A school team enters one season of a ball game played by remote-controlled robots, and needs one robot for it. Two drivers steer it from the edge of a carpeted indoor field through two-minute matches. It gathers small balls from the floor, carries them, and releases them forwards at a height the driver chooses. Large balls are also in play, and moving one along the floor scores too. Other robots will ram it.

The team wants its name readable from both sides, and its mascot, a shark, on the robot with a mouth that moves on command. Students repair it between matches with hand tools.

The organiser supplies the radio set: a receiver of 150 x 40 x 55 mm and a modem of 130 x 64 x 26 mm, both for 12 V. The receiver drops its outputs when the radio link is lost. One stop control, reachable from outside, must cut every drive.

| Item | Target or limit |
|---|---|
| Number | 1 a year |
| Size at the start of a match (rule) | inside a 914 mm cube; may unfold afterwards |
| Mass (rule) | 54 kg at most |
| Small balls | 203 mm; hold five, 2 kg together |
| Large ball | 610 mm; push along the floor |
| Release height | any, up to 0.6 m |
| Time to raise the load fully | 5 s at most |
| Driving speed | 1.8 m/s at least |
| Supply | 12 V, 600 W average, 0.1 h a charge |
| Cost of stock, bought parts and outside work | 9,000 US dollars |

# The design

**What the match asks for**

Three loads size the robot: the skid of its own turns, the weight of five balls held out in front, and a stalled lift. At 52 kg and a tyre friction of 0.7 it can push, or be pushed by its equal, with about 360 N. The starting cube is the hardest limit, because a useful intake reaches ahead of the wheels.

**A chassis open at the front**

A closed box chassis with a bin on top would be simple, but its top would stand at about 233 mm and every ball would have to climb there. I leave the front open instead. Two side bays carry wheels, chains and batteries, and a ball frame lies in the 624 mm well between them with its floor at 55 mm.

Inside, the frame is 474 mm wide, with 531 mm from the floor's edge to the paddle at home. Five balls lie in it as two, one and two; neighbours in that pattern are 213 mm apart, and a ball needs 203.

**Tilt the frame or hoist it**

A vertical hoist keeps the floor level, but raising the mouth from 55 to 600 mm takes 545 mm of guided travel and tall, heavy masts. A frame that tilts about two rear pivots needs only two shoulder screws in bronze bushes. At 60 degrees its floor edge stands at 0.78 m. The price is a floor that slopes backwards, so the balls must be pushed out.

**Two motors on one winch shaft**

With estimated masses, the level frame asks (9 kg x 0.32 m + 5 x 0.73 + 2 x 0.43) x 9.81 = 72 N m at its pivot. Geared directly, a 5 N m worm motor would need about 15 to 1 more. A cord does that job cheaply: it runs from a spool round a pulley on the mast to the foot of the frame's rear post, where its lever is over 140 mm with the frame level.

Two motors give 10 N m on a winding radius of 14 mm, or 714 N. That makes at least 100 N m, and 88 after 12% loss in the pulleys. One motor would give about half of that and have to run well past its rating. Latex strands help and are not counted. The full 90 degrees winds 285 mm of cord, 3.2 turns, in 3.5 s at 55 rpm. The worms lock themselves and hold the load.

At stall each cord pulls 1 kN and bends the 12 mm shaft with about 86 N m. That is about 510 MPa in plain bar and an estimated 650 at the keyway, so the shaft is 42CrMo4 tempered to a yield of 900 MPa. If one cord goes slack, the other takes 2 kN and the keyway yields, so the motors still need a limit at half their stall torque. Cords only pull, so two springs bring the frame back. At 90 degrees they give 13 N m against an estimated 7 from the arms leaning back.

**Getting balls in and out**

A roller fixed inside the starting cube would cost chassis length. I hang it on two 15 mm arm plates: down, it reaches 176 mm ahead of the chassis; swung up 95 degrees, it fits the cube. The arms need about 5 kg x 9.81 x 0.17 m = 8 N m, and their worm motor is rated at 16.

The roller's underside is at 172 mm, so it squeezes a 203 mm ball by 31 mm, partly in its foam. Its round belt slips at 1.2 N m, before the motor's 3 N m stall.

A clear paddle travels 540 mm on a lead screw under the floor, out of the balls' way. The motor's 1 N m on a 50 mm lead gives 2π x 1 / 0.05 x 0.55 = 69 N. Two kilograms on a 60 degree slope need 17 N, before the squeeze under the reversed roller.

**Driving and not rearing up**

Industrial gearmotors would run cooler, but the cost aim favours cordless-drill motors with their own planetary gearboxes. At 800 rpm, a 10 to 30 tooth chain and 150 mm wheels give 2.1 m/s. A second chain ties the front wheel to the rear.

A skid turn takes 0.7 x 52 x 9.81 x 0.271 m / 0.713 m x 0.075 m = 10 N m a side. The drive is rated at 9 and peaks at 34, so turns must be short. How short isn't shown: the motors' heating over a match has to be worked out. The drill spindle carries no chain load: an Oldham coupling drives a countershaft with its own two bearings.

With the frame up and loaded, I estimate that the front wheels lift at 0.33 g, while rated drive gives 0.47 g. Two acetal rollers behind the rear wheels, 3 mm off the floor, move the tipping limit to about 0.64 g.

**The shark**

Two toothed cheeks on the arms' crossbar carry a jaw. A small gearmotor would need limit switches and could stall on whatever the jaw meets. An air cylinder of 38 mm bore at 2 bar simply stops, with about 225 N opening and 210 closing. It costs a pump, a reservoir and a valve.

**Made once**

For one robot no mould or die pays, and the cost aim points to stock sections and flat cuts. The chassis is 25 mm square 6061 tube with 3 mm walls, sawn and TIG welded; most of the ball frame has 2 mm walls to save mass. Most metal plates are laser-cut. Milling is kept for shapes that need it, such as axle blocks and drill clamps.

Most shafts are bright 12 mm bar. The cord pulleys and the pusher's carriage are acetal, which runs dry. Guards and decks are polycarbonate. The name goes on yellow ABS panels that unscrew, in dark blue letters 75 mm high. They are cut from self-adhesive vinyl film, which isn't drawn; a line of 16 takes about 840 of a panel's 860 mm. Wheels, sprockets, chains, ball bearings, motors, air parts and most controls are bought; the relay board is made to order.

**Power, stop and hoses**

Two 12 V, 5 Ah packs hold 120 Wh; 600 W for 0.1 h takes 60. A 125 A breaker in the rear middle plate is also the stop button, and its long delay lets both drills start together at 210 A. Hoses and motor leads leave the rear bay in one bundle, arch onto the frame near its pivot and loop round the end of the arm shaft, so they bend close to each axis.

**Building and mending**

Weld the chassis, then pass each axle in from the side as a finished set. Drills, decks and mast frames follow, then the ball frame, arms and winch. The winch is built along its shaft on the bench and lowered on whole, so its bearings find their own line. Wheels and chains are reached behind the side plates. Slots let the wheel axles' blocks slide forward to tension the chains.

**Check against the brief**

- Starting cube: inside by only 1 mm on nominal sizes, which weld distortion can use up; to be measured. It is 913 mm long from floor lip to rear screw heads, 903 wide and about 665 high. The arms must reach their full 95 degrees; one degree short makes it 917 mm long.
- Mass: 52 kg budgeted against 54; to be weighed.
- Five balls, 2 kg: they fit. Intake over the floor's lip is to be tested.
- Large ball: with the jaw shut, the roller meets it first and pushes it; to be tested. The robot cannot pick one up.
- Release height: the floor edge passes 0.6 m at about 44 degrees. A clean release from the sloping floor depends on the roller; to be tested.
- Raising: met, 3.5 s against 5 at the motors' rated speed.
- Speed: met, 2.1 m/s on the level at the drills' 800 rpm, against 1.8. Slowing to 1.8 leaves 14% of their stall torque, about 130 N at the tyres, for drag.
- Supply: the packs hold twice the energy asked; the real average draw is to be tested.
- Stop: met by the breaker, which carries every drive's current and is reached from behind.
- Radio loss: the receiver drops its outputs; that the speed controllers then stop must be confirmed by their maker.
- Name: both side panels are drawn, but the letters aren't in the model yet and must be added. From 15 m, 75 mm spans 17 minutes of arc, and normal sight needs about 5.
- Mascot: met, the cylinder swings the jaw by 25 degrees, though the jaw goes limp without current.
- Ramming: not shown. An equal robot at 2.1 m/s brings 0.5 x 52 x 2.1² = 115 J; what rails, masts and arms bear is to be calculated before release.
- Repair: a side plate comes off with twelve screws and one 2 mm key; wheel and drill changes are to be timed.
- Cost: not costed; the parts list is still to be priced against 9,000 US dollars. Drill motors, stock sections and the absence of tooling serve it.
- Rearing: peak drive can pass 0.64 g, so the controllers' ramp is set to 1 s between rest and full speed, for starting and for slowing. That makes 2.1 m/s / 1 s = 2.1 m/s², or 0.21 g, below the 0.33 g that lifts the front wheels. The price is about 1 m to stop from full speed. Even without the ramp, the drive can pass 0.64 g only until the tail rollers touch: they take load off the rear wheels, whose grip at a friction of 0.7 then gives at most 0.7 x 0.64 / (0.7 + 0.64 - 0.33) = 0.44 g. The kick onto the rollers must be tried before release, with the frame up and loaded.

design.py (build123d, millimetres) builds the pieces and their assembly, and ends with product, the parts list, where each made piece names the folder of its shop programs. Part 1 of 4:

FILE: design.py
"""FIRST competition robot of 1996: a skid-steered chassis, a winched ball frame, roller arms and a jaw.

x points to the rear, y to the right side, z up. Sizes in y are those of the right side; the left mirrors it.
"""

import math

from build123d import *


LENGTH, WIDTH, HEIGHT = 890, 900, 203
CLEARANCE = 30  # to the floor
TUBE, WALL = 25, 3
PANEL, SIGN = 3, 2
FRAME_X, FRAME_Y = LENGTH / 2 - PANEL, WIDTH / 2 - PANEL - SIGN
WELL_Y = 312  # half the well in which the ball frame lies
END_X, OUTER_Y, INNER_Y = FRAME_X - TUBE / 2, FRAME_Y - TUBE / 2, WELL_Y + TUBE / 2
BAY_Y, BAY = (OUTER_Y + INNER_Y) / 2, OUTER_Y - INNER_Y - TUBE
TOP = CLEARANCE + HEIGHT
LOW_Z, MID_Z, HIGH_Z = CLEARANCE + TUBE / 2, CLEARANCE + HEIGHT / 2, TOP - TUBE / 2
POST = HEIGHT - 2 * TUBE
MID_POSTS = [(-20, INNER_Y), (190, INNER_Y), (-40, OUTER_Y)]
FRONT_TIE_X, FRONT_TIE = -380, (50, 6)
FRONT_PANEL_Y, COVER, COVER_SCREW = 280, 130, 26  # inner edge of panel and cover
PLATE_SCREW_X, SIGN_SCREWS_X, SIGN_SIZE = 436, (-422, 0, 422), (860, 195)
PANEL_SCREWS_Z = (-56, 56)  # from the middle of a post
CLEAR = {3: 3.4, 4: 4.5, 5: 5.5, 6: 6.6}  # clearance holes, ISO 273 medium
HEAD_WAY, CRUSH_SLEEVE, SLEEVE_WAY = {4: 8, 5: 9.5, 6: 11}, 8, 8.2  # in a tube's near wall
SUNK = {3: 6.8, 4: 9, 5: 11.2, 6: 13.5}  # countersinks for ISO 10642
EDGE_BREAK = 0.3  # cut edges that a hand meets are chamfered so much, or tumbled; plates and tubes are drawn square
DRIVER_WAY = 8  # lets a straight driver through to a screw
RIVET_NUT, RIVET_NUT_HEAD = (7, 12), 8  # M5 with a small countersunk head

# Drive train
WHEEL_D, RIM_D, TYRE_W, HUB_W = 150, 126, 32, 36
AXLE_Z = WHEEL_D / 2
CHAIN_PITCH, CHAIN_ROLLER, CHAIN_INSIDE, CHAIN_PLATE = 9.525, 5.08, 4.8, (8, 2.5)  # ANSI 35
DRIVE_TEETH, WHEEL_TEETH, PINION_TEETH, TOOTH_W, SPROCKET_W = 30, 20, 10, 4.4, 18
DRILL_X, DRIVE_CENTRES, WHEELBASE = 382, 90, 57 * CHAIN_PITCH  # chains of 40 and 134 links
REAR_X = DRILL_X - DRIVE_CENTRES
FRONT_X = REAR_X - WHEELBASE
TAKE_UP = {REAR_X: 5, FRONT_X: 18}  # the axles slide so far forward, which takes 2% of wear out of both chains
TAIL_X, TAIL_ROLLER, TAIL_GAP, TAIL_LUG = 398, 25, 3, (25, 10, 22)  # rollers just off the floor keep the robot from rearing
TAIL_Y, TAIL_Z = WELL_Y - TAIL_LUG[1], TAIL_GAP + TAIL_ROLLER / 2
SHAFT, SLIP, RUN, TIGHT = 12, 0.03, 0.1, 0.01  # bright h6 bar; play of a pinned hub and of a bush; grip of a bearing seat
KEY, KEY_SEAT, KEY_HUB = 4, 2.5, 7.8  # DIN 6885 for a 12 shaft
REAR_KEY, FRONT_KEY, PINION_KEY = 70, 50, 16
AXLE_BEARING, ROLLER_BEARING = (12, 17.1, 28, 8), (10, 15.1, 26, 8)  # 6001 and 6000: bore, inner ring, outside, width
AXLE_BLOCK, AXLE_BLOCK_SCREW, AXLE_BLOCK_LIP = (56, 20, 40), 21, 24
STACK_Y0, STACK_Y1 = INNER_Y + AXLE_BLOCK[1] / 2, OUTER_Y - AXLE_BLOCK[1] / 2  # between the bearings
SPACER_D = 16
WHEEL_Y = STACK_Y0 + 4
TIE_SPROCKET_Y = WHEEL_Y + HUB_W
DRIVE_SPROCKET_Y = TIE_SPROCKET_Y + SPROCKET_W
STACK_END_Y = DRIVE_SPROCKET_Y + SPROCKET_W
AXLE_Y0, AXLE_Y1 = STACK_Y0 - 9, STACK_Y1 + 9
DRILL_D, DRILL_NOSE_Y, DRILL_CASE, DRILL_MOTOR = 45, 262, 74, 70
SPINDLE_D, SPINDLE_PITCH, SPINDLE_COLLAR, SPINDLE_THREAD = 9.525, 25.4 / 24, 11, 12  # 3/8-24 UNF
COUPLING_D, COUPLING_Y, COUPLING_PINS = 28, DRILL_NOSE_Y + 2, (4.5, 8)  # an Oldham coupling; its pins count from the hubs' backs
SPINDLE_HUB, SHAFT_HUB, DISC, DISC_GAP, TONGUE, TONGUE_PLAY = 22, 16, 10, 0.3, (8, 4), 0.05
DISC_Y = COUPLING_Y + SPINDLE_HUB + DISC_GAP
SHAFT_HUB_Y = DISC_Y + DISC + DISC_GAP + SHAFT_HUB
COUNTER_Y0 = SHAFT_HUB_Y - SHAFT_HUB + 0.4
PIN = 4  # ISO 8752 spring pins
DRILL_BEAM = (60, 5)
CLAMP, CLAMP_TOP, CLAMP_STEP, CLAMP_SLIT = (66, 12), 29, (-20, 20), 3
CLAMPS_Y, CLAMP_FOOT, CLAMP_PINCH, CLAMP_SHELF = (155, 222), 18, -28, 25
CLAMP_LOW = CLEARANCE + DRILL_BEAM[1] - AXLE_Z

# Decks and what stands on them: name: (x, y, distance between its two screws along x, along y)
DECK_X, DECK_W, DECK_TIES_X, DECK_TIE, DECK_SCREW = (-400, 154), 79, (-380, -138, 78), (20, 5), 33
DECK_Z = TOP - TUBE + PANEL
SHELF, SHELF_Z = (66, 604), AXLE_Z + CLAMP_TOP + PANEL
DECK_UNITS = {"Speed controller": (54, 386, 0, 22), "Drive breaker": (100, 392, 0, 12), "Battery plug": (135, 392, 0, 20)}
AIR_UNITS = {"Air pump": (-272, 378, 40, 0), "Air reservoir": (-190, 378, 40, 0)}
PUMP, PUMP_HEAD_X = (62, 50, 44), -9
RADIO_UNITS = {"Radio modem": (-235, 378, 90, 0)}
SHELF_UNITS = {"Receiver": (DRILL_X, 190, 0, 110), "Fuse block": (DRILL_X, 30, 0, 70)}
RECEIVER, RECEIVER_PLUGS = (40, 150, 55), (15, 38)
TROUGH, TROUGH_X = (35, 15, 2), (185, 345)
LASH_X, LASH_Y = -4, (338.4, 370)  # a tie round each bay's cables
BOARD, BOARD_CORNER, BOARD_Y, BOARD_RISE = (64, 276, 1.6), 2, -160, 10
OUTLET_X, OUTLET_Y, OUTLET_PITCH = -9.4, 120.5, 42.5  # on the board
OUTLETS = {name: OUTLET_Y - k * OUTLET_PITCH for k, name in enumerate(("right winch", "left winch", "arms", "roller", "pusher", "pump"))}
SUPPLY_PLUG, SIGNAL_PLUG, VALVE_PLUG = (0, 131.5), (4, -131), (14, -101.5)
BOARD_SCREWS = [(k * (BOARD[0] / 2 - 4), y) for k in (-1, 1) for y in (BOARD[1] / 2 - 4, OUTLETS["arms"], OUTLETS["pusher"], 4 - BOARD[1] / 2)]

# Batteries
BATTERY, BATTERY_X, BATTERY_Y = (176, 70, 72), 271, 395
WAIST_X, WAIST, ARCH, BATTERY_SEAM = -29, (37, 6), 16, (42, 1)
TRAY_X, TRAY = (155, 372), 4
STRAP, STRAP_X, STRAP_SLOT = (40, 1.5), (163, 360), (5, 42)
STRAP_Y = BATTERY_Y
BATTERY_STOP, BATTERY_STOPS_X, BATTERY_PLAY = (16, 6, 6), (203, 292), 1

# Mast frames
BASE, BASE_X, BASE_Y = 6, (-135, 275), 268
BASE_Z = TOP + BASE
BASE_SLOT, BASE_BOLTS_X = ((-6, 215), (285, 309)), (-52, 140, 255)
MAST_X, MAST_Y, MAST_TOP, MAST_CAP = -20.5, 309.5, 425, 6
MAST_PLUG, BASE_PINS_X = 12, (-128, 235)
GUIDE, GUIDE_X, GUIDE_Y, GUIDE_TOP, GUIDE_Z, GUIDE_SCREW_Z = 15, -117.5, 289.5, 406, 398, 358
BRACE, BRACE_BAND, BRACE_TOP, BRACE_END = 4, 14, 330, (240, 258)
INNER_BRACE_Y, OUTER_BRACE_Y, BRACE_SPACER = 282, 312, (53, 305.5)
LINK_TOP = 279
OUTRIGGERS, OUTRIGGER_H = {"wide": (-107.5, 25), "narrow": (-10.5, 5)}, 12
FEET_X, FOOT, FOOT_BOLT = (-84, 9), (72, 22, 18, 3), 24
FOOT_Y = FRAME_Y - FOOT[1]
PULLEY_Z, PULLEY, PULLEY_ROOT, GUIDE_ROLLER = 267, (32, 10), 26, 30
SLEEVE_D, SLEEVE_BORE, SLEEVE, SLEEVE_FLANGE = 9, 6.2, 10.4, (14, 1.6)
PULLEY_BORE, PULLEY_GROOVE = SLEEVE_D + 0.2, 4
KEEPER, KEEPER_R = 16, (PULLEY[0] + PIN) / 2 + 0.5  # pins above and ahead of the pulley keep a slack cord in its groove
GUARD_X, GUARD_Z, GUARD_SCREWS_Z = (-31, 228), (252, 416), (302, 352, 405)
VALVE_X, VALVE_Z, VALVE_SCREW = -80, 256, 7

# Winch
WINCH_X, WINCH_Z, WINCH_HALF = 405, 292, 444
SPOOL_D, SPOOL_W, SPOOL_CORE, SPOOL_GROOVE = 66, 12, 26, 7
CORD_SCREW_R, CORD_HOLE, CORD_HOLE_R = 10, 2.5, 15
SPOOL_KEY, WINCH_KEY = 16, 45
WINCH_SHAFT_Y, WINCH_KEY_Y, MUFF = 1, 3, (25, 25)  # the shaft's two halves meet in a muff between the motors
CORD_Y, CORD, LATEX_Y = 292, 2, 302
SUPPORT, SUPPORT_LOW, SUPPORT_RIM, SUPPORT_WEB, SUPPORT_CORNER = (80, 18, 68), 257, 4, 6, 3.2
WINDOW, WINDOW_LOW = 44, 264
FLANGE_SEAT = (49, 4)  # the mounting hole that the housing's cup asks for
FLANGE_BOLT, FLANGE_T, FLANGE_R = 63.5 / 2, 4, (29.5, 8.5)  # pressed two-bolt housing PFL201
STUB, STUB_X = 15, 29
STUB_Y = FRAME_Y - STUB / 2
MIDDLE_PLATE = (10, 124, 83)
MIDDLE_BOLTS = (-54, -20, 54)
WINCH_MOTOR_Y, CAN_D, CAN_BAND, WORM_OFFSET = 30, 43, (12, 52), 22
WINCH_MOTOR_SCREWS = [(-10, 15), (10, 15), (0, -18)]  # y and z from the output
HOSE_GUARD, HOSE_GUARD_AT, HOSE_GUARD_SCREW = (10, 136, 50), (433, -160), 45
REAR_COVER, REAR_COVER_Y, REAR_COVER_SCREWS = (76, 2), (125, 428), (150, 255)
SWITCH_Y, SWITCH_Z, SWITCH_ROCKER = 18, 246, (17, 37, 16)
SWITCH_BODY, SWITCH_SCREW, SWITCH_STUD = (19.2, 63.5, 47), 26.2, 24.6  # C-frame breaker

# Ball frame
PIVOT_X, PIVOT_Z = 252, 289
PIVOT_LUG, PIVOT_LUG_W = 10, 22
CAGE_X, CAGE_Y, CAGE_TOP = (-446, 331), 262, 332
CAGE_LOW, LIGHT, LOW_RAIL = 35, 2, 20
RAIL_H = 30
RAIL_Y, RAIL_Z, CAGE_IN = CAGE_Y - TUBE / 2, CAGE_TOP - RAIL_H / 2, CAGE_Y - TUBE
FRONT_POST_X, REAR_POST_X, CAGE_MID_X = CAGE_X[0] + RAIL_H / 2, CAGE_X[1] - TUBE / 2, -27.5
SLIM, SLIM_X, WAIST_RAIL_Z, TOP_STRAP = 15, -242, 180, 8
CROSS_ROD_X, CROSS_ROD_Z = -365, 320
FLOOR_Z, FLOOR, FLOOR_HALF = CAGE_LOW + LOW_RAIL, 1.5, 230
LIP, LIP_ANGLE, LIP_R = 24, 45, 3
FLOOR_HOLES_X, FLOOR_HOLES_Y, FLOOR_HOLE = (-345, -230, -115, 60, 155, 250), (-178, -88, 88, 178), 70
FLOOR_BEAMS_X, FLOOR_SCREWS_Y, FLOOR_RIB = (FRONT_POST_X, CAGE_MID_X, REAR_POST_X), (-200, -70, 70, 200), 185
LINE, TOP_LINES_Y, SIDE_LINE_Z = 2, (-120, 0, 120), 167  # clear nylon lines bring every window under 135
PIVOT_BLOCK_Y, BUSH_D, BUSH_FLANGE, PRESS, END_PLAY = 252.5, 16, 22, 0.05, 0.8
ANCHOR_Z, ANCHOR_D, ANCHOR_END, ANCHOR_SHANK, ANCHOR_STUD = 99, 15, 308, 21, 39
ANCHOR_BOSS, RAIL_TIES_X, BAR_TIES_Y, POST_TIES_Z, BUNDLE = 18, (-160, 60, 190), (90, 221), (250, 130), 18
SPRING_Y, SPRING, SPRING_COILS, SPRING_FREE = 280, (18, 2), 38, 106  # 1.05 N a mm
SPRING_PEG, PEG_X, PEG_ROOT, HOOK_GROOVE = (12, 37), 275, 8, 3
ANCHOR_ROOT, ANCHOR_GROOVES = 11, [(SPRING_Y, HOOK_GROOVE), (CORD_Y, 4), (LATEX_Y, 8)]
LIFT = 90  # the return springs give 13 N m here; the loaded arms, swung up, lean back with 7
PAD, REED, REED_SCREW, REED_Y = 12, (28, 10, 6), 9, 273.5
MAGNET_Z, UP_MAGNET_X, REED_OFFSET = 43, 297, 10  # at a stop the magnet faces one blade of its reed

# Pusher: a lead screw under the floor drives a clear paddle, which feeds the balls to the roller or over the lip
PUSH, LEAD, LEAD_SCREW, LEAD_NUT = 540, 50, 10, (18, 20)
PUSHER_Z, PUSHER_W, PUSHER_ROD, PUSHER_ROD_Y = CAGE_LOW + LOW_RAIL / 2, 90, 10, 32
PUSHER_RODS_X = FRONT_POST_X + TUBE / 2, REAR_POST_X - TUBE / 2
END_PLATE, PUSHER_PLATE = (10, 18), (10, 32)
CARRIAGE, CARRIAGE_Z, CARRIAGE_RIB = 80, (-12, 8), (26, 27)  # heights count from the screw's axis
CARRIAGE_X = PUSHER_RODS_X[0] + END_PLATE[0] + PUSH
PUSHER_MOTOR_X = CARRIAGE_X + CARRIAGE + PUSHER_PLATE[0]
PUSHER_COUPLING, PUSHER_SET_SCREWS, JOURNAL, NUT_SEAT = (16, 24), (5, 17), 10, 46
KNEE, KNEE_REACH, KNEE_FOOT, KNEE_TOP, KNEE_SCREWS = 15, 40, 12, (16, 160), (16, 68)
PADDLE, PADDLE_Z, PADDLE_SCREWS = (6, 360, 170), 105, (45, 95, 145)

# Arms; places in x and z count from their pivot
ARM_X, ARM_Z, ARM_SWING = -315, 347, 95
ARM_Y, ARM_PLATE = 240, 15
BAR, BAR_LOW = (25, 45), 20
BAR_TOP = BAR_LOW + BAR[1]
ROOT_LOW, ELBOW, CROOK, CROOK_R, TIP_R = 27, (-243, 57), (-218, 6), 120, 17
LEG_HOLE, LEG_PITCH, LEG_ANGLE, LEG_HOLES = (-244, -9), 36.5, 14.5, (22, 20, 18, 16)
TOP_HOLE, TOP_PITCH, TOP_ANGLE, TOP_HOLES = (-177, 40), 37, 3.8, (18,) * 5
ROOT_SCREWS = [(-10, 37), (-10, 56)]
HANGER_R = 12
LUG, LUG_R, LUG_SCREW = (48, 12), 14, 18
REST_X, REST_SLOPE_X, REST_SCREWS, REST_PAD_X = (-125, -55), -97, (-88, -66), -76
TIE, TIE_SCREW, TIE_HOLES, TIE_HOLE = (28, 10), 8, 13, 16
ARM_MOTOR_Y, ARM_PIN_Y, ARM_MOTOR_SCREWS = 206, 183, (0, 36)
BUFFER, BUFFER_Y, BUFFER_Z = (7, 100), 167, 27
ROLLER_D, ROLLER_HALF, BAND = 50, 220, 20
ROLLER_TUBE, PLUG, PLUG_SPIGOT = (32, 2), 14, 14
BELT, BELT_PITCH_D, SHEAVE_D, MOTOR_SHAFT, ROLLER_MOTOR_SCREW = 5, 40, 44, 8, 17.5
PLUG_BORE, PLUG_SPIGOT_D, MOTOR_HUB, MOTOR_HUB_D = 22, ROLLER_TUBE[0] - 2 * ROLLER_TUBE[1] - 0.2, 10, 20
ROLLER_FLOAT = 0.4  # at each end, so that a long-sawn tube doesn't pinch the bearings
MOTOR_PILOT, MOTOR_REACH, MOTOR_LENGTH = 22, 25, 82  # of the two 42 mm gearmotors
MOUNT, MOUNT_Y, MOUNT_BLOCK, MOUNT_BLOCK_X, MOUNT_SCREW = (70, 44, 5), 204, (14, 28), 36, 8  # the roller motor lies between the arms
BELT_Y = ROLLER_HALF + PLUG / 2

# Jaw
CHEEK, CHEEK_Y, CHEEK_LOW = 3, 23, 30
CHEEK_BLOCK, CHEEK_SPACER, CHEEK_ROOT_X = (30, 25), 16, -47
CHEEK_BOLT_Y, CHEEK_BOLTS_Z, CHEEK_ROOT_Z = CHEEK_Y + CHEEK + CHEEK_BLOCK[1] / 2, (39, 57), (CHEEK_LOW + BAR_TOP) / 2
CHEEK_BACK = [(-35, BAR_TOP), (-185, 108), (-303, 117)]
CHEEK_LIP, CHEEK_BELLY = [(-306, 108), (-250, 83)], [(-217, 70), (-131, 47), (-85, CHEEK_LOW)]
JAW_PIVOT, JAW_PIN, JAW, JAW_Y = (-147, 63), 8, 3, 19
JAW_LIP, JAW_CHIN = [(-306, 86), (-250, 62)], [(-293, 56), (-250, 35), (-195, 33), (-138, 55)]
JAW_BACK, JAW_RODS, TEETH, TOOTH = [(-138, 72), (-226, 84), (-247, 82)], [(-272, 56), (-185, 46)], 4, 8
RAM, RAM_TILT, RAM_D, RAM_BODY, RAM_CAP = (-209, 105), 18, 42, 70, 25
RAM_BLOCK, RAM_BLOCK_SCREW, RAM_NOSE, RAM_NOSE_PITCH = (45, 16), 16, 19.05, 25.4 / 16  # 3/4-16 UNF
RAM_BORE, RAM_ROD, RAM_EYE, RAM_PIN, STROKE, PISTON = 38, 11, 33, 6, 38, (52, 64)

X, Y, Z = Vector(1, 0, 0), Vector(0, 1, 0), Vector(0, 0, 1)
UP = (Align.CENTER, Align.CENTER, Align.MIN)
CORNER = (Align.MIN, Align.MIN)


def step(start, distance, angle):
    """The point that lies so far from start, at that angle from +x toward +z."""
    return start[0] + distance * math.cos(math.radians(angle)), start[1] + distance * math.sin(math.radians(angle))


def on_leg(pitches):
    return step(LEG_HOLE, pitches * LEG_PITCH, 270 - LEG_ANGLE)


def under_arm(x):
    """Height of the arm's lower edge."""
    return ROOT_LOW + x * (ROOT_LOW - CROOK[1]) / -CROOK[0]


def pitch_radius(teeth):
    return CHAIN_PITCH / 2 / math.sin(math.pi / teeth)


ROLLER, TIE_AT = on_leg(4), on_leg(1.5)
REST_ANGLE = math.degrees(math.atan2(ROOT_LOW - CROOK[1], -CROOK[0]))
RAM_PIN_AT = step(RAM, RAM_EYE, 270 - RAM_TILT)
SLOT_ANGLE = math.degrees(math.atan2(RAM_PIN_AT[1] - JAW_PIVOT[1], RAM_PIN_AT[0] - JAW_PIVOT[0]))
SLOT = math.dist(JAW_PIVOT, RAM_PIN_AT), math.dist(JAW_PIVOT, step(RAM_PIN_AT, STROKE, 270 - RAM_TILT))
RAM_SCREWS = [step(step(RAM, RAM_BLOCK[1] / 2, 270 - RAM_TILT), k * RAM_BLOCK_SCREW, -RAM_TILT) for k in (-1, 1)]
ROLLER_MOTOR_SCREWS = [step(LEG_HOLE, k * ROLLER_MOTOR_SCREW, 90 - LEG_ANGLE) for k in (-1, 1)]
MOUNT_SCREWS = [step(step(LEG_HOLE, MOUNT_BLOCK_X, 90 - LEG_ANGLE), k * MOUNT_SCREW, -LEG_ANGLE) for k in (-1, 1)]
BLOCK_SCREWS_X = [x + k * AXLE_BLOCK_SCREW for x in (FRONT_X, REAR_X, DRILL_X) for k in (-1, 1)]
AXLE_SLOTS = [(x + k * AXLE_BLOCK_SCREW - travel / 2, travel) for x, travel in TAKE_UP.items() for k in (-1, 1)]  # middle and travel
FOOT_BOLTS_X = [x + k * FOOT_BOLT for x in FEET_X for k in (-1, 1)]
RAIL_BOLTS_X = [ARM_X + x for x in (-LUG_SCREW, LUG_SCREW, *REST_SCREWS)]
UP_STOP = PIVOT_X - (PIVOT_Z - ANCHOR_Z), PIVOT_Z - (REAR_POST_X - PIVOT_X)  # the anchor pin, frame raised
UP_REED_X = PIVOT_X - (PIVOT_Z - MAGNET_Z) - REED_OFFSET
SPRING_WAY = Vector(PEG_X - REAR_POST_X, 0, HIGH_Z - ANCHOR_Z)
SPRING_FITTED = SPRING_WAY.length - (ANCHOR_D + SPRING_PEG[0]) / 2


# Features that many pieces share

DRILL_LIST = []  # diameter, depth, way, mouth and countersink of each hole drawn


def holes(d, depth, way, *points, sunk=0):
    """Drills the part in work from each point along way; sunk is the countersink's diameter."""
    DRILL_LIST.extend((d, depth, way, Vector(point), sunk) for point in points)
    with Locations(*(Plane(point, z_dir=way) for point in points)):
        Cylinder(d / 2, depth, align=UP, mode=Mode.SUBTRACT)
        if sunk:
            Cone(sunk / 2, d / 2, (sunk - d) / 2, align=UP, mode=Mode.SUBTRACT)


def member(way, length, w, h, wall=0, drilled=()):
    """A length of bar or box tube about its middle; w lies along the next axis, h along the one after."""
    across = {"x": Plane.YZ, "y": Plane.ZX, "z": Plane.XY}[way]
    with BuildPart() as part:
        with BuildSketch(across):
            Rectangle(w, h)
            if wall:
                Rectangle(w - 2 * wall, h - 2 * wall, mode=Mode.SUBTRACT)
        extrude(amount=length / 2, both=True)
        for d, depth, along, points, *sunk in drilled:
            holes(d, depth, along, *points, sunk=sum(sunk))
    return part.part


def sheet(plane, thickness, size, drilled=(), corner=0, middle=(0, 0)):
    """A rectangular plate with plain holes, about the plane."""
    with BuildPart() as part:
        with BuildSketch(plane):
            with Locations(middle):
                RectangleRounded(*size, corner) if corner else Rectangle(*size)
            for d, points in drilled:
                with Locations(*points):
                    Circle(d / 2, mode=Mode.SUBTRACT)
        extrude(amount=thickness / 2, both=True)
    return part.part


def turned(*outline, drilled=()):
    """A piece of revolution about z, from its outline of (diameter, z)."""
    with BuildPart() as part:
        with BuildSketch(Plane.XZ):
            Polygon(*((d / 2, z) for d, z in outline), align=None)
        revolve(axis=Axis.Z)
        for d, depth, along, points in drilled:
            holes(d, depth, along, *points)
    return part.part


def ring(outside, bore, length):
    return turned((bore, 0), (outside, 0), (outside, length), (bore, length))


def shaft_outline(d, length, edge=0.5):
    return (0, 0), (d - 2 * edge, 0), (d, edge), (d, length - edge), (d - 2 * edge, length), (0, length)


def bore_outline(d, low, high, edge=0.5):
    """A bore with a lead-in at both ends, from the top down."""
    return (d + 2 * edge, high), (d, high - edge), (d, low + edge), (d + 2 * edge, low)


def cross_holes(d, *places):
    """Holes for spring pins, through a round of that diameter along x."""
    return [(PIN, d, -X, [(d / 2, 0, z) for z in places])]


def with_keyway(hub):
    """The keyway for a 12 shaft, toward x and right through."""
    box = hub.bounding_box()
    with BuildPart() as part:
        add(hub)
        with BuildSketch(Plane.XY.offset(box.min.Z)):
            Rectangle(KEY_HUB, KEY, align=(Align.MIN, Align.CENTER))
        extrude(amount=box.size.Z, mode=Mode.SUBTRACT)
    return part.part


def keyed_bore():
    Circle(SHAFT / 2, mode=Mode.SUBTRACT)
    Rectangle(KEY_HUB, KEY, align=(Align.MIN, Align.CENTER), mode=Mode.SUBTRACT)


def unit_screws(unit):
    x, y, dx, dy = unit
    return [(x + k * dx / 2, y + k * dy / 2) for k in (-1, 1)]


def teeth(start, end, height):
    """A row of saw teeth from start to end, pointing up or down by height."""
    return [(start[0] + (end[0] - start[0]) * k / (2 * TEETH), start[1] + (end[1] - start[1]) * k / (2 * TEETH) + height * (k % 2)) for k in range(2 * TEETH + 1)]


# Chassis

def outer_rail(side, drilled):
    """Its outer wall is tapped for the side plate and the sign."""
    plate, sign = ([(x, side * TUBE / 2, 0) for x in places] for places in ((-PLATE_SCREW_X, PLATE_SCREW_X), SIGN_SCREWS_X))
    return member("x", 2 * FRAME_X, TUBE, TUBE, WALL, [*drilled, (3, WALL, -side * Y, plate + sign)])


def bolt_holes(d, way_in, points, across=TUBE, wall=WALL, way=Z):
    """Through a tube along way: the near wall lets in the screw's head or a crush sleeve, which bears on the far wall."""
    near = [Vector(point) - way * across / 2 for point in points]
    return [(way_in, wall, way, near), (CLEAR[d], wall, way, [point + way * (across - wall) for point in near])]


def along_rail(places):
    return [(x, 0, 0) for x in places]


def make_crush_sleeve():
    return ring(CRUSH_SLEEVE, CLEAR[5], TUBE - WALL)


def block_holes():
    return bolt_holes(6, HEAD_WAY[6], along_rail(BLOCK_SCREWS_X[-2:]))


def slotted(rail):
    """The axle blocks slide in a bottom rail's slots to tension the chains: first the rear axle, then the front."""
    with BuildPart() as part:
        add(rail)
        for width, z in ((HEAD_WAY[6], -TUBE / 2), (CLEAR[6], TUBE / 2 - WALL)):
            with BuildSketch(Plane.XY.offset(z)):
                for x, travel in AXLE_SLOTS:
                    with Locations((x, 0)):
                        SlotCenterToCenter(travel, width)
            extrude(amount=WALL, mode=Mode.SUBTRACT)
    return part.part


def make_left_bottom_rail():
    return slotted(outer_rail(-1, block_holes()))


def make_right_bottom_rail():
    return slotted(outer_rail(1, block_holes()))


def make_inner_bottom_rail():
    return slotted(member("x", 2 * FRAME_X, TUBE, TUBE, WALL, block_holes()))


def rivet_nut_holes(places):
    return [(RIVET_NUT[0], WALL, -Z, [(x, 0, TUBE / 2) for x in places], RIVET_NUT_HEAD)]


def make_rivet_nut():
    """As set in a tube's wall; z = 0 is its flush head."""
    d, length = RIVET_NUT
    return turned((5, -length), (d, -length), (d, -WALL - 2), (d + 2, -WALL - 1.5), (d + 2, -WALL), (d, -WALL), (d, (d - RIVET_NUT_HEAD) / 2), (RIVET_NUT_HEAD, 0), (CLEAR[5], 0), (CLEAR[5], -WALL - 2), (5, -WALL - 2))


def make_left_top_rail():
    return outer_rail(-1, rivet_nut_holes(FOOT_BOLTS_X))


def make_right_top_rail():
    return outer_rail(1, rivet_nut_holes(FOOT_BOLTS_X))


def make_inner_top_rail():
    return member("x", 2 * FRAME_X, TUBE, TUBE, WALL, [*rivet_nut_holes(BASE_BOLTS_X), (PIN, WALL, -Z, [(x, 0, TUBE / 2) for x in BASE_PINS_X])])


def rear_rail_screws():
    """Those of the middle plate and those of the hose guard, which come up from inside the rear top rail."""
    return [(0, y, 0) for y in MIDDLE_BOLTS], [(HOSE_GUARD_AT[0] - END_X, HOSE_GUARD_AT[1] + k * HOSE_GUARD_SCREW, 0) for k in (-1, 1)]


def make_rear_bottom_rail():
    plate, guard = rear_rail_screws()
    return member("y", 2 * WELL_Y, TUBE, TUBE, WALL, [(DRIVER_WAY, TUBE, Z, [(x, y, -TUBE / 2) for x, y, _ in plate + guard], DRIVER_WAY + 2 * EDGE_BREAK)])


def make_rear_top_rail():
    plate, guard = rear_rail_screws()
    cover = (3, WALL, -Z, [(0, y, TUBE / 2) for y in REAR_COVER_SCREWS])
    return member("y", 2 * WELL_Y, TUBE, TUBE, WALL, [*bolt_holes(6, HEAD_WAY[6], plate), *bolt_holes(4, HEAD_WAY[4], guard), cover])


def make_spring_peg():
    """Welded to the inner top rail at z = 0; the return spring hooks into its groove."""
    (d, length), z = SPRING_PEG, WELL_Y - SPRING_Y
    groove = [(across, z + k * HOOK_GROOVE / 2) for across, k in ((d, -1), (PEG_ROOT, -1), (PEG_ROOT, 1), (d, 1))]
    return turned((0, 0), (d, 0), *groove, *shaft_outline(d, length)[3:])


def make_tail_lug():
    w, t, h = TAIL_LUG
    return member("z", h, w, t, drilled=[(6, t, -Y, [(0, t / 2, TAIL_Z - CLEARANCE + h / 2)])])


def make_end_tie():
    return member("y", BAY, TUBE, TUBE, WALL)


def make_cover_tie():
    return member("y", BAY, TUBE, TUBE, WALL, [(3, WALL, -Z, [(0, k * COVER_SCREW, TUBE / 2) for k in (-1, 1)])])


def bay_cover(side):
    with BuildPart() as part:
        with BuildSketch():
            with Locations(((COVER - LENGTH) / 2 + END_X, side * ((FRAME_Y + FRONT_PANEL_Y) / 2 - BAY_Y))):
                RectangleRounded(COVER, FRAME_Y - FRONT_PANEL_Y, 2)
        extrude(amount=PANEL)
        holes(CLEAR[3], PANEL, -Z, *((0, k * COVER_SCREW, PANEL) for k in (-1, 1)), sunk=SUNK[3])
    return part.part


def make_left_cover():
    return bay_cover(-1)


def make_right_cover():
    return bay_cover(1)


def panel_holes():
    return [(3, WALL, -X, [(TUBE / 2, 0, z) for z in PANEL_SCREWS_Z])]


def make_corner_post():
    return member("z", POST, TUBE, TUBE, WALL, panel_holes() + [(3, WALL, -Y, [(PLATE_SCREW_X - END_X, TUBE / 2, 0)])])


def make_well_post():
    return member("z", POST, TUBE, TUBE, WALL, panel_holes())


def make_mid_post():
    return member("z", POST, TUBE, TUBE, WALL)


def make_front_tie():
    w, t = FRONT_TIE
    return member("y", 2 * (WELL_Y + TUBE), t, w, drilled=[(3, t, -Z, [(k * REED_SCREW, -REED_Y, t / 2) for k in (-1, 1)])])


def make_drill_beam():
    w, t = DRILL_BEAM
    places = [(k * CLAMP_FOOT, side * y, t / 2) for k in (-1, 1) for side in (-1, 1) for y in CLAMPS_Y]
    return member("y", 2 * WELL_Y, t, w, drilled=[(CLEAR[5], t, -Z, places)])


def make_deck_tie():
    w, t = DECK_TIE
    return member("y", BAY + TUBE, t, w, drilled=[(4, t, -Z, [(0, k * DECK_SCREW, t / 2) for k in (-1, 1)])])


def make_battery_tray():
    with BuildPart() as part:
        with BuildSketch():
            with Locations((sum(TRAY_X) / 2 - BATTERY_X, 0)):
                Rectangle(TRAY_X[1] - TRAY_X[0], BAY)
            with Locations(*((x - BATTERY_X, STRAP_Y - BAY_Y) for x in STRAP_X)):
                RectangleRounded(*STRAP_SLOT, 1, mode=Mode.SUBTRACT)
        extrude(amount=TRAY / 2, both=True)
    return part.part


def make_battery_key():
    """Stands in the arch under the pack and keeps it from sliding lengthwise; it is welded at its two ends."""
    return member("y", 50, 10, 35)


def make_battery_stop():
    """Keeps the pack from sliding out sideways; it is welded on the side away from the pack."""
    return member("x", *BATTERY_STOP)


def angle_bar(length, w, h, t):
    with BuildPart() as part:
        with BuildSketch(Plane.YZ):
            Rectangle(w, t, align=CORNER)
            Rectangle(t, h, align=CORNER)
        extrude(amount=length / 2, both=True)
    return part.part


def make_cable_trough():
    """Carries the cables over the rear wheel."""
    return angle_bar(TROUGH_X[1] - TROUGH_X[0], *TROUGH)


def make_support_stub():
    return member("z", SUPPORT_LOW - TOP, STUB, STUB, drilled=[(4, 12, -Z, [(0, 0, (SUPPORT_LOW - TOP) / 2)])])


def sign_screws():
    return [(x, z - MID_Z) for x in SIGN_SCREWS_X for z in (LOW_Z, HIGH_Z)]


def plate_screws():
    return [(k * PLATE_SCREW_X, z - MID_Z) for k in (-1, 1) for z in (LOW_Z, MID_Z, HIGH_Z)]


def make_side_plate():
    """Covers a side bay; the wheels and chains are reached behind it."""
    return sheet(Plane.XZ, PANEL, (LENGTH, HEIGHT), [(CLEAR[3] + 0.4, plate_screws() + sign_screws())], corner=1)


def make_sign_panel():
    """A plastic sign on six small screws of its own; the holes let it grow."""
    return sheet(Plane.XZ, SIGN, SIGN_SIZE, [(4.2, sign_screws())], corner=1)


def make_rear_panel():
    places = [(side * y, z) for side in (-1, 1) for y in (INNER_Y, OUTER_Y) for z in PANEL_SCREWS_Z]
    return sheet(Plane.YZ, PANEL, (2 * FRAME_Y, HEIGHT), [(4.2, places)], corner=1)


def make_front_panel():
    places = [(y - BAY_Y, z) for y in (INNER_Y, OUTER_Y) for z in PANEL_SCREWS_Z]
    return sheet(Plane.YZ, PANEL, (FRAME_Y - FRONT_PANEL_Y, HEIGHT), [(CLEAR[3], places)], corner=2, middle=((FRAME_Y + FRONT_PANEL_Y) / 2 - BAY_Y, 0))


def deck(units, side):
    mounts = [(x, side * (y - BAY_Y)) for unit in units.values() for x, y in unit_screws(unit)]
    screws = [(x, k * DECK_SCREW) for x in DECK_TIES_X for k in (-1, 1)]
    lash = LASH_X, side * (LASH_Y[1] + 0.6 - BAY_Y)
    return sheet(Plane.XY, PANEL, (DECK_X[1] - DECK_X[0], DECK_W), [(5.5, [*screws, lash]), (CLEAR[3], mounts)], corner=4, middle=(sum(DECK_X) / 2, 0))


def make_air_deck():
    return deck(DECK_UNITS | AIR_UNITS, -1)


def make_radio_deck():
    return deck(DECK_UNITS | RADIO_UNITS, 1)


def make_control_shelf():
    screws = [(CLAMP_SHELF, side * y) for side in (-1, 1) for y in CLAMPS_Y]
    mounts = [(x - DRILL_X, y) for unit in SHELF_UNITS.values() for x, y in unit_screws(unit)] + [(x, BOARD_Y + y) for x, y in BOARD_SCREWS]
    return sheet(Plane.XY, PANEL, SHELF, [(CLEAR[4], screws), (CLEAR[3], mounts)], corner=4)


# Drive train; round pieces lie along their own z, keyways toward x

def make_axle_block():
    """The bearing goes in from +z, against a lip that touches its outer ring only."""
    w, t, h = AXLE_BLOCK
    seat, depth = AXLE_BEARING[2:]
    with BuildPart() as part:
        with BuildSketch(Plane.XY.offset(-t)):
            Rectangle(w, h)
            chamfer(vertices().group_by(Axis.Y)[-1], 8)
        extrude(amount=t)
        holes(AXLE_BLOCK_LIP, t, -Z, (0, 0, 0))
        holes(seat - TIGHT, depth, -Z, (0, 0, 0), sunk=seat + 1)
        holes(6, 18, Y, *((k * AXLE_BLOCK_SCREW, -h / 2, -t / 2) for k in (-1, 1)))
    return part.part


def keyed_shaft(length, keys, drilled=()):
    """Keys are given by their start and length."""
    with BuildPart() as part:
        add(turned(*shaft_outline(SHAFT, length), drilled=drilled))
        with BuildSketch(Plane.YZ.offset(SHAFT / 2 - KEY_SEAT)):
            for start, key in keys:
                with Locations((0, start + key / 2)):
                    SlotOverall(key, KEY, rotation=90)
        extrude(amount=KEY, mode=Mode.SUBTRACT)
    return part.part


def make_rear_axle():
    return keyed_shaft(AXLE_Y1 - AXLE_Y0, [(WHEEL_Y + 1 - AXLE_Y0, REAR_KEY)])


def make_front_axle():
    return keyed_shaft(AXLE_Y1 - AXLE_Y0, [(WHEEL_Y + 1 - AXLE_Y0, FRONT_KEY)])


def make_countershaft():
    return keyed_shaft(AXLE_Y1 - COUNTER_Y0, [(DRIVE_SPROCKET_Y + 1 - COUNTER_Y0, PINION_KEY)], cross_holes(SHAFT, SHAFT_HUB_Y - COUPLING_PINS[1] - COUNTER_Y0))


def make_key(length):
    with BuildPart() as part:
        with BuildSketch(Plane.YZ.offset(SHAFT / 2 - KEY_SEAT)):
            with Locations((0, length / 2)):
                SlotOverall(length, KEY, rotation=90)
        extrude(amount=KEY)
    return part.part


def spacer(length):
    return ring(SPACER_D, SHAFT + 0.2, length)


def make_wheel_spacer():
    return spacer(WHEEL_Y - STACK_Y0)


def make_chain_spacer():
    return spacer(STACK_Y1 - STACK_END_Y)


def make_front_spacer():
    return spacer(STACK_Y1 - DRIVE_SPROCKET_Y)


def make_pinion_spacer():
    return spacer(DRIVE_SPROCKET_Y - STACK_Y0)


def make_inner_ring(bearing):
    bore, inner, _, width = bearing
    return ring(inner, bore, width)


def make_outer_ring(bearing):
    _, inner, outside, width = bearing
    return turned((inner + 0.2, 0.3), (outside - 5, 0.3), (outside - 5, 0), (outside, 0), (outside, width), (outside - 5, width), (outside - 5, width - 0.3), (inner + 0.2, width - 0.3))


def make_wheel_hub():
    with BuildPart() as part:
        with BuildSketch(Plane.XY.offset(HUB_W / 2)):
            Circle(RIM_D / 2)
            Circle(RIM_D / 2 - 7, mode=Mode.SUBTRACT)
            with PolarLocations(RIM_D / 4, 6, start_angle=30):
                Rectangle(RIM_D / 2 - 8, 8)
        extrude(amount=TYRE_W / 2, both=True)
        Cylinder(18, HUB_W, align=UP)
        with BuildSketch():
            Circle(SHAFT / 2)
            Rectangle(KEY_HUB, KEY, align=(Align.MIN, Align.CENTER))
        extrude(amount=HUB_W, mode=Mode.SUBTRACT)
    return part.part


def make_tyre():
    with BuildPart() as part:
        with BuildSketch(Plane.XZ):
            with Locations((RIM_D / 2, (HUB_W - TYRE_W) / 2)):
                Rectangle((WHEEL_D - RIM_D) / 2, TYRE_W, align=CORNER)
            fillet(vertices().group_by(Axis.X)[-1], 6)
        revolve(axis=Axis.Z)
    return part.part


def make_sprocket(count, hub):
    r = pitch_radius(count)
    with BuildPart() as part:
        with BuildSketch(Plane.XY.offset(SPROCKET_W - TOOTH_W)):
            Circle(r + 2)
            with PolarLocations(r + 0.9, count):
                Circle(CHAIN_ROLLER / 2 + 0.9, mode=Mode.SUBTRACT)
            keyed_bore()
        extrude(amount=TOOTH_W)
        with BuildSketch():
            Circle(hub / 2)
            keyed_bore()
        extrude(amount=SPROCKET_W - TOOTH_W)
    return part.part


def loop_outline(r0, r1, span):
    """What a band encloses that runs round a wheel at the origin and another at x = span."""
    lean = math.degrees(math.acos((r0 - r1) / span))
    with BuildSketch() as outline:
        with BuildLine():
            top = Line(step((0, 0), r0, lean), step((span, 0), r1, lean))
            low = Line(step((0, 0), r0, -lean), step((span, 0), r1, -lean))
            ThreePointArc(top @ 0, (-r0, 0), low @ 0)
            ThreePointArc(top @ 1, (span + r1, 0), low @ 1)
        make_face()
    return outline.sketch


def make_chain(r0, r1, span):
    """Two rows of side plates, and the rollers of the free runs."""
    high, thick = CHAIN_PLATE
    lean = math.degrees(math.acos((r0 - r1) / span))
    run = math.sqrt(span**2 - (r0 - r1) ** 2)
    rollers = [step(step((0, 0), r0, k * lean), n * CHAIN_PITCH, k * (lean - 90)) for k in (-1, 1) for n in range(3, int(run / CHAIN_PITCH) - 1)]
    with BuildPart() as part:
        with BuildSketch(Plane.XY.offset(CHAIN_INSIDE / 2), Plane.XY.offset(-CHAIN_INSIDE / 2 - thick)):
            add(loop_outline(r0 + high / 2, r1 + high / 2, span))
            add(loop_outline(r0 - high / 2, r1 - high / 2, span), mode=Mode.SUBTRACT)
        extrude(amount=thick, dir=Z)
        with Locations(*rollers):
            Cylinder(CHAIN_ROLLER / 2, CHAIN_INSIDE)
    return part.part


def make_drill_gearbox():
    """Three planetary stages in a moulded case; the nose is at z = 0."""
    with BuildPart() as part:
        add(turned((SHAFT + 0.1, 0), (22, 0), (22, -10), (32, -10), (32, -26), (DRILL_D, -26), (DRILL_D, -DRILL_CASE), (0, -DRILL_CASE), (0, -25), (SHAFT + 0.1, -25)))
        with Locations((0, 0, -DRILL_CASE + 8)):
            Cylinder(25, 5, align=UP)
            with PolarLocations(24, 4, start_angle=45):
                Cylinder(4, 14, align=UP)
    return part.part


def make_drill_motor():
    with BuildPart() as part:
        add(turned((0, 0), (42, 0), (42, -10), (DRILL_D, -10), (DRILL_D, -50), (42, -50), (42, -DRILL_MOTOR + 6), (14, -DRILL_MOTOR + 6), (14, -DRILL_MOTOR), (0, -DRILL_MOTOR)))
        with Locations((0, 0, -57)), PolarLocations(21, 4):
            Box(4, 12, 5, mode=Mode.SUBTRACT)
        with Locations((0, 0, -DRILL_MOTOR)), PolarLocations(15, 2):
            Box(1, 6, 6, align=UP)
    return part.part


def make_drill_spindle():
    end = SPINDLE_COLLAR + SPINDLE_THREAD
    return turned((0, -24.9), (SHAFT, -24.9), (SHAFT, SPINDLE_COLLAR), (SPINDLE_D, SPINDLE_COLLAR), (SPINDLE_D, end), (0, end), drilled=cross_holes(SHAFT, COUPLING_Y + COUPLING_PINS[0] - DRILL_NOSE_Y))


def coupling_hub(length, inside, pin, turn):
    """Its back is at z = 0, and its tongue lies at that angle from x."""
    w, h = TONGUE
    with BuildPart() as part:
        add(turned((COUPLING_D - 1, 0), (COUPLING_D, 0.5), (COUPLING_D, length + h), *inside, drilled=cross_holes(COUPLING_D, pin)))
        with BuildSketch(Plane.XY.offset(length)):
            with PolarLocations((COUPLING_D + w - TONGUE_PLAY) / 2, 2, start_angle=turn + 90):
                Rectangle(COUPLING_D, COUPLING_D)
        extrude(amount=h, mode=Mode.SUBTRACT)
    return part.part


def make_coupling():
    """The drill's half: screwed onto the 3/8-24 spindle and pinned."""
    bore, collar = SHAFT + SLIP, DRILL_NOSE_Y + SPINDLE_COLLAR - COUPLING_Y
    inside = [(SPINDLE_D, SPINDLE_HUB + TONGUE[1]), (SPINDLE_D, collar), (bore, collar), (bore, 0.5), (bore + 1, 0)]
    return coupling_hub(SPINDLE_HUB, inside, COUPLING_PINS[0], 0)


def make_coupling_hub():
    """The countershaft's half."""
    bore = SHAFT + SLIP
    return coupling_hub(SHAFT_HUB, [(bore, SHAFT_HUB + TONGUE[1]), (bore, 0.5), (bore + 1, 0)], COUPLING_PINS[1], 90)


def make_coupling_disc():
    """Slides on both tongues, greased, so that drill and countershaft may be 1 out of line."""
    w, h = TONGUE
    with BuildPart() as part:
        Cylinder(COUPLING_D / 2, DISC, align=UP)
        Box(COUPLING_D, w, h, align=UP, mode=Mode.SUBTRACT)
        with Locations((0, 0, DISC - h)):
            Box(w, COUPLING_D, h, align=UP, mode=Mode.SUBTRACT)
    return part.part


def clamp_outline():
    w, (step_x, step_y) = CLAMP[0], CLAMP_STEP
    with BuildSketch() as outline:
        Polygon((-w / 2, CLAMP_LOW), (w / 2, CLAMP_LOW), (w / 2, CLAMP_TOP), (step_x + 6, CLAMP_TOP), (step_x, step_y), (-w / 2, step_y), align=None)
        fillet(vertices().sort_by_distance(CLAMP_STEP)[0], 5)
    return outline.sketch


def make_drill_clamp():
    """A slit clamp; its y is up in the robot."""
    (w, t), step_y = CLAMP, CLAMP_STEP[1]
    with BuildPart() as part:
        with BuildSketch(Plane.XY.offset(-t / 2)):
            add(clamp_outline())
            Circle(DRILL_D / 2, mode=Mode.SUBTRACT)
            Rectangle(w, CLAMP_SLIT, align=(Align.MAX, Align.CENTER), mode=Mode.SUBTRACT)
        extrude(amount=t)
        holes(CLEAR[5], step_y, -Y, (CLAMP_PINCH, step_y, 0))
        holes(5, 16, -Y, (CLAMP_PINCH, -CLAMP_SLIT / 2, 0))
        holes(5, 14, Y, *((k * CLAMP_FOOT, CLAMP_LOW, 0) for k in (-1, 1)))
        holes(4, 11, -Y, (CLAMP_SHELF, CLAMP_TOP, 0))
    return part.part


# Mast frames; x as in the robot, heights from the top of the base

def make_mast_base():
    (x0, x1), (y0, y1) = BASE_SLOT
    with BuildPart() as part:
        with BuildSketch():
            with Locations((BASE_X[0], BASE_Y - INNER_Y)):
                RectangleRounded(BASE_X[1] - BASE_X[0], WELL_Y + TUBE - BASE_Y, 3, align=CORNER)
            with Locations((x0, y0 - INNER_Y)):
                RectangleRounded(x1 - x0, y1 - y0, 5, align=CORNER, mode=Mode.SUBTRACT)
        extrude(amount=BASE / 2, both=True)
        holes(CLEAR[5], BASE, -Z, *((x, 0, BASE / 2) for x in BASE_BOLTS_X))
        holes(PIN, BASE, -Z, *((x, 0, BASE / 2) for x in BASE_PINS_X))
        holes(3, BASE, -Z, *((UP_REED_X + k * REED_SCREW, REED_Y - INNER_Y, BASE / 2) for k in (-1, 1)))
    return part.part


def make_mast():
    """Drilled through both walls, so that it serves either side."""
    middle = (MAST_TOP + BASE_Z) / 2
    levels = {MAST_PLUG + 0.1: [PULLEY_Z], PIN: [PULLEY_Z + KEEPER_R], 3: GUARD_SCREWS_Z}
    return member("z", MAST_TOP - BASE_Z, TUBE, TUBE, WALL, [(d, TUBE, -Y, [(0, TUBE / 2, z - middle) for z in heights]) for d, heights in levels.items()])


def make_mast_plug():
    """Welded through both walls of the mast and tapped afterwards, so that the pulley's screw has a full thread."""
    return turned((0, 0), (MAST_PLUG, 0), (MAST_PLUG, TUBE), (0, TUBE), drilled=[(6, TUBE, Z, [(0, 0, 0)])])


def make_mast_cap():
    return member("x", TUBE, TUBE, MAST_CAP, drilled=[(6, MAST_CAP, -Z, [(0, 0, MAST_CAP / 2)])])


def make_guide_post():
    middle = (GUIDE_TOP + BASE_Z) / 2
    drilled = [(6, GUIDE, -Y, [(0, GUIDE / 2, GUIDE_Z - middle)]), (4, GUIDE, -Y, [(0, GUIDE / 2, GUIDE_SCREW_Z - middle)])]
    return member("z", GUIDE_TOP - BASE_Z, GUIDE, GUIDE, drilled=drilled)


def make_link_plate():
    x0, x1, h = GUIDE_X - GUIDE / 2, MAST_X - TUBE / 2, LINK_TOP - BASE_Z
    mounts = [(VALVE_X + k * VALVE_SCREW, VALVE_Z - BASE_Z) for k in (-1, 1)]
    with BuildPart() as part:
        add(sheet(Plane.XZ, BRACE, (x1 - x0, h), middle=((x0 + x1) / 2, h / 2)))
        holes(CLEAR[3], BRACE, Y, *((x, -BRACE / 2, z) for x, z in mounts))
        holes(PIN, BRACE, Y, (MAST_X - KEEPER_R, -BRACE / 2, PULLEY_Z - BASE_Z))
    return part.part

def brace(upright):
    """A triangle from the mast to the pivot; it takes the cord's pull."""
    x0, top, end = MAST_X + TUBE / 2, BRACE_TOP - BASE_Z, BRACE_END[1] - BASE_Z
    fall = (top - end) / (BRACE_END[0] - x0)
    left = x0 + upright if upright else x0 - 1
    tip = x0 + (top - 2 * BRACE_BAND) / fall
    with BuildPart() as part:
        with BuildSketch(Plane.XZ):
            Polygon((x0, 0), (BRACE_END[0], 0), (BRACE_END[0], end), (x0, top), align=None)
            with BuildSketch(mode=Mode.SUBTRACT):
                Polygon((left, BRACE_BAND), (tip, BRACE_BAND), (left, top - BRACE_BAND - fall * (left - x0)), align=None)
                fillet(vertices() if upright else vertices().sort_by(Axis.X)[-1], 3)
        extrude(amount=BRACE / 2, both=True)
        holes(CLEAR[3], BRACE, -Y, (BRACE_SPACER[0], BRACE / 2, BRACE_SPACER[1] - BASE_Z))
    return part.part


def make_inner_brace():
    return brace(BRACE_BAND)


def make_outer_brace():
    return brace(0)


def make_brace_spacer():
    return ring(6, 3, OUTER_BRACE_Y - INNER_BRACE_Y - BRACE)


def make_pivot_lug():
    """Its origin is the frame's pivot."""
    low, half = BASE_Z - PIVOT_Z, PIVOT_LUG_W / 2
    with BuildPart() as part:
        with BuildSketch(Plane.XZ):
            Polygon((-2 * half, low), (2 * half, low), (half, low + 28), (half, 13), (-half, 13), (-half, low + 28), align=None)
            fillet(vertices().group_by(Axis.Y)[-1], 3)
        extrude(amount=PIVOT_LUG / 2, both=True)
        holes(10, PIVOT_LUG, -Y, (0, PIVOT_LUG / 2, 0))
    return part.part


WIDE_OUTRIGGER_Y, NARROW_OUTRIGGER_Y = GUIDE_Y + GUIDE / 2 + BRACE, MAST_Y + TUBE / 2


def make_wide_outrigger():
    return member("y", FOOT_Y - WIDE_OUTRIGGER_Y, OUTRIGGER_H, OUTRIGGERS["wide"][1])


def make_narrow_outrigger():
    return member("y", FOOT_Y - NARROW_OUTRIGGER_Y, OUTRIGGER_H, OUTRIGGERS["narrow"][1])


def make_outrigger_foot():
    t = FOOT[3]
    with BuildPart() as part:
        add(angle_bar(*FOOT))
        holes(CLEAR[5], t, -Z, *((k * FOOT_BOLT, OUTER_Y - FOOT_Y, t) for k in (-1, 1)))
    return part.part


def make_pulley_sleeve():
    """Clamped by its screw; the pulley turns on it."""
    d, t = SLEEVE_FLANGE
    return turned((SLEEVE_BORE, 0), (SLEEVE_D - 0.6, 0), (SLEEVE_D, 0.3), (SLEEVE_D, SLEEVE), (d, SLEEVE), (d, SLEEVE + t), (SLEEVE_BORE, SLEEVE + t))


def sheave(outside, width, bore, root, groove):
    """A wheel with a round-bottomed groove of that width."""
    with BuildPart() as part:
        with BuildSketch(Plane.XZ):
            with Locations((bore / 2, 0)):
                Rectangle((outside - bore) / 2, width, align=CORNER)
            with Locations((root / 2, width / 2)):
                SlotOverall(outside, groove, align=(Align.MIN, Align.CENTER), mode=Mode.SUBTRACT)
        revolve(axis=Axis.Z)
    return part.part


def make_cord_pulley():
    return sheave(*PULLEY, PULLEY_BORE, PULLEY_ROOT, PULLEY_GROOVE)


def idler(d):
    bore, w = PULLEY_BORE, PULLEY[1]
    return turned((bore, 0), *shaft_outline(d, w, 1)[1:-1], (bore, w))


def make_guide_roller():
    """An idle roller beside the top of the guide post."""
    return idler(GUIDE_ROLLER)


def make_tail_roller():
    return idler(TAIL_ROLLER)


def make_guard():
    size, middle = (GUARD_X[1] - GUARD_X[0], GUARD_Z[1] - GUARD_Z[0]), (sum(GUARD_X) / 2 - MAST_X, sum(GUARD_Z) / 2 - BASE_Z)
    return sheet(Plane.XZ, PANEL, size, [(4, [(0, z - BASE_Z) for z in GUARD_SCREWS_Z])], corner=4, middle=middle)


# Winch

WINCH_KEYWAYS = [(WINCH_KEY_Y - WINCH_SHAFT_Y, WINCH_KEY), (CORD_Y - SPOOL_KEY / 2 - WINCH_SHAFT_Y, SPOOL_KEY)]


def make_winch_shaft():
    """One half, of tempered bar that yields at 900 MPa; a stall, 1 kN in each cord, bends it with 650 at most."""
    return keyed_shaft(WINCH_HALF - WINCH_SHAFT_Y, WINCH_KEYWAYS)


def make_winch_muff():
    """Keys the halves together; the motors' hubs shut it in."""
    d, length = MUFF
    return with_keyway(turned((d, 0), (d, length), *bore_outline(SHAFT + SLIP, 0, length)))


def make_spool():
    """The cord comes out through the small hole and is tied to a screw; a set screw bears on the key."""
    flange = (SPOOL_W - SPOOL_GROOVE) / 2
    outline = [(SPOOL_D, 0), (SPOOL_D, flange), (SPOOL_CORE, flange), (SPOOL_CORE, SPOOL_W - flange), (SPOOL_D, SPOOL_W - flange), (SPOOL_D, SPOOL_W)]
    drilled = [(4, SPOOL_CORE / 2 - KEY_HUB, -X, [(SPOOL_CORE / 2, 0, SPOOL_W / 2)]), (CORD_HOLE, flange, Z, [(-CORD_HOLE_R, 0, 0)]), (3, 9, Z, [(-CORD_SCREW_R, 0, 0)])]
    return with_keyway(turned(*outline, *bore_outline(SHAFT + SLIP, 0, SPOOL_W), drilled=drilled))


def support_window():
    with BuildSketch() as window:
        Rectangle(WINDOW, WINCH_Z - WINDOW_LOW, align=(Align.CENTER, Align.MAX))
        fillet(vertices().group_by(Axis.Y)[0], SUPPORT_CORNER)
        Circle(WINDOW / 2)
    return window.sketch


def make_shaft_support():
    """Its origin is the shaft's axis in the inner face, its y is up, and the pocket opens to +z."""
    w, t, h = SUPPORT
    low, middle = SUPPORT_LOW - WINCH_Z, SUPPORT_LOW + h / 2 - WINCH_Z
    with BuildPart() as part:
        with BuildSketch():
            with Locations((0, middle)):
                Rectangle(w, h)
        extrude(amount=t)
        with BuildSketch(Plane.XY.offset(SUPPORT_WEB)):
            with Locations((0, middle)):
                RectangleRounded(w - 2 * SUPPORT_RIM, h - 2 * SUPPORT_RIM, SUPPORT_CORNER)
        extrude(amount=t, mode=Mode.SUBTRACT)
        extrude(support_window(), amount=SUPPORT_WEB, dir=Z, mode=Mode.SUBTRACT)
        Cylinder(FLANGE_SEAT[0] / 2, FLANGE_SEAT[1], align=UP, mode=Mode.SUBTRACT)
        holes(6, SUPPORT_WEB, -Z, *((k * FLANGE_BOLT, 0, SUPPORT_WEB) for k in (-1, 1)))
        holes(CLEAR[4], SUPPORT_RIM, Y, *((k * STUB_X, low, t - STUB / 2) for k in (-1, 1)))
        holes(DRIVER_WAY, SUPPORT_RIM, -Y, *((k * STUB_X, low + h, t - STUB / 2) for k in (-1, 1)))  # for a straight driver
    return part.part


def make_flange_housing():
    """Pressed two-bolt housing with the insert's outer ring."""
    with BuildPart() as part:
        with BuildSketch(Plane.XY.offset(-FLANGE_T)):
            for turn in (0, 180):
                add(loop_outline(*FLANGE_R, FLANGE_BOLT).rotate(Axis.Z, turn))
        extrude(amount=FLANGE_T, dir=Z)
        add(turned((0, -9), (38, -9), (44, -5), (44, 3), (40, 9), (36, 9), (36, 7), (0, 7)))
        holes(20.2, 20, -Z, (0, 0, 10))
        holes(7.1, FLANGE_T, -Z, *((k * FLANGE_BOLT, 0, 0) for k in (-1, 1)))
    return part.part
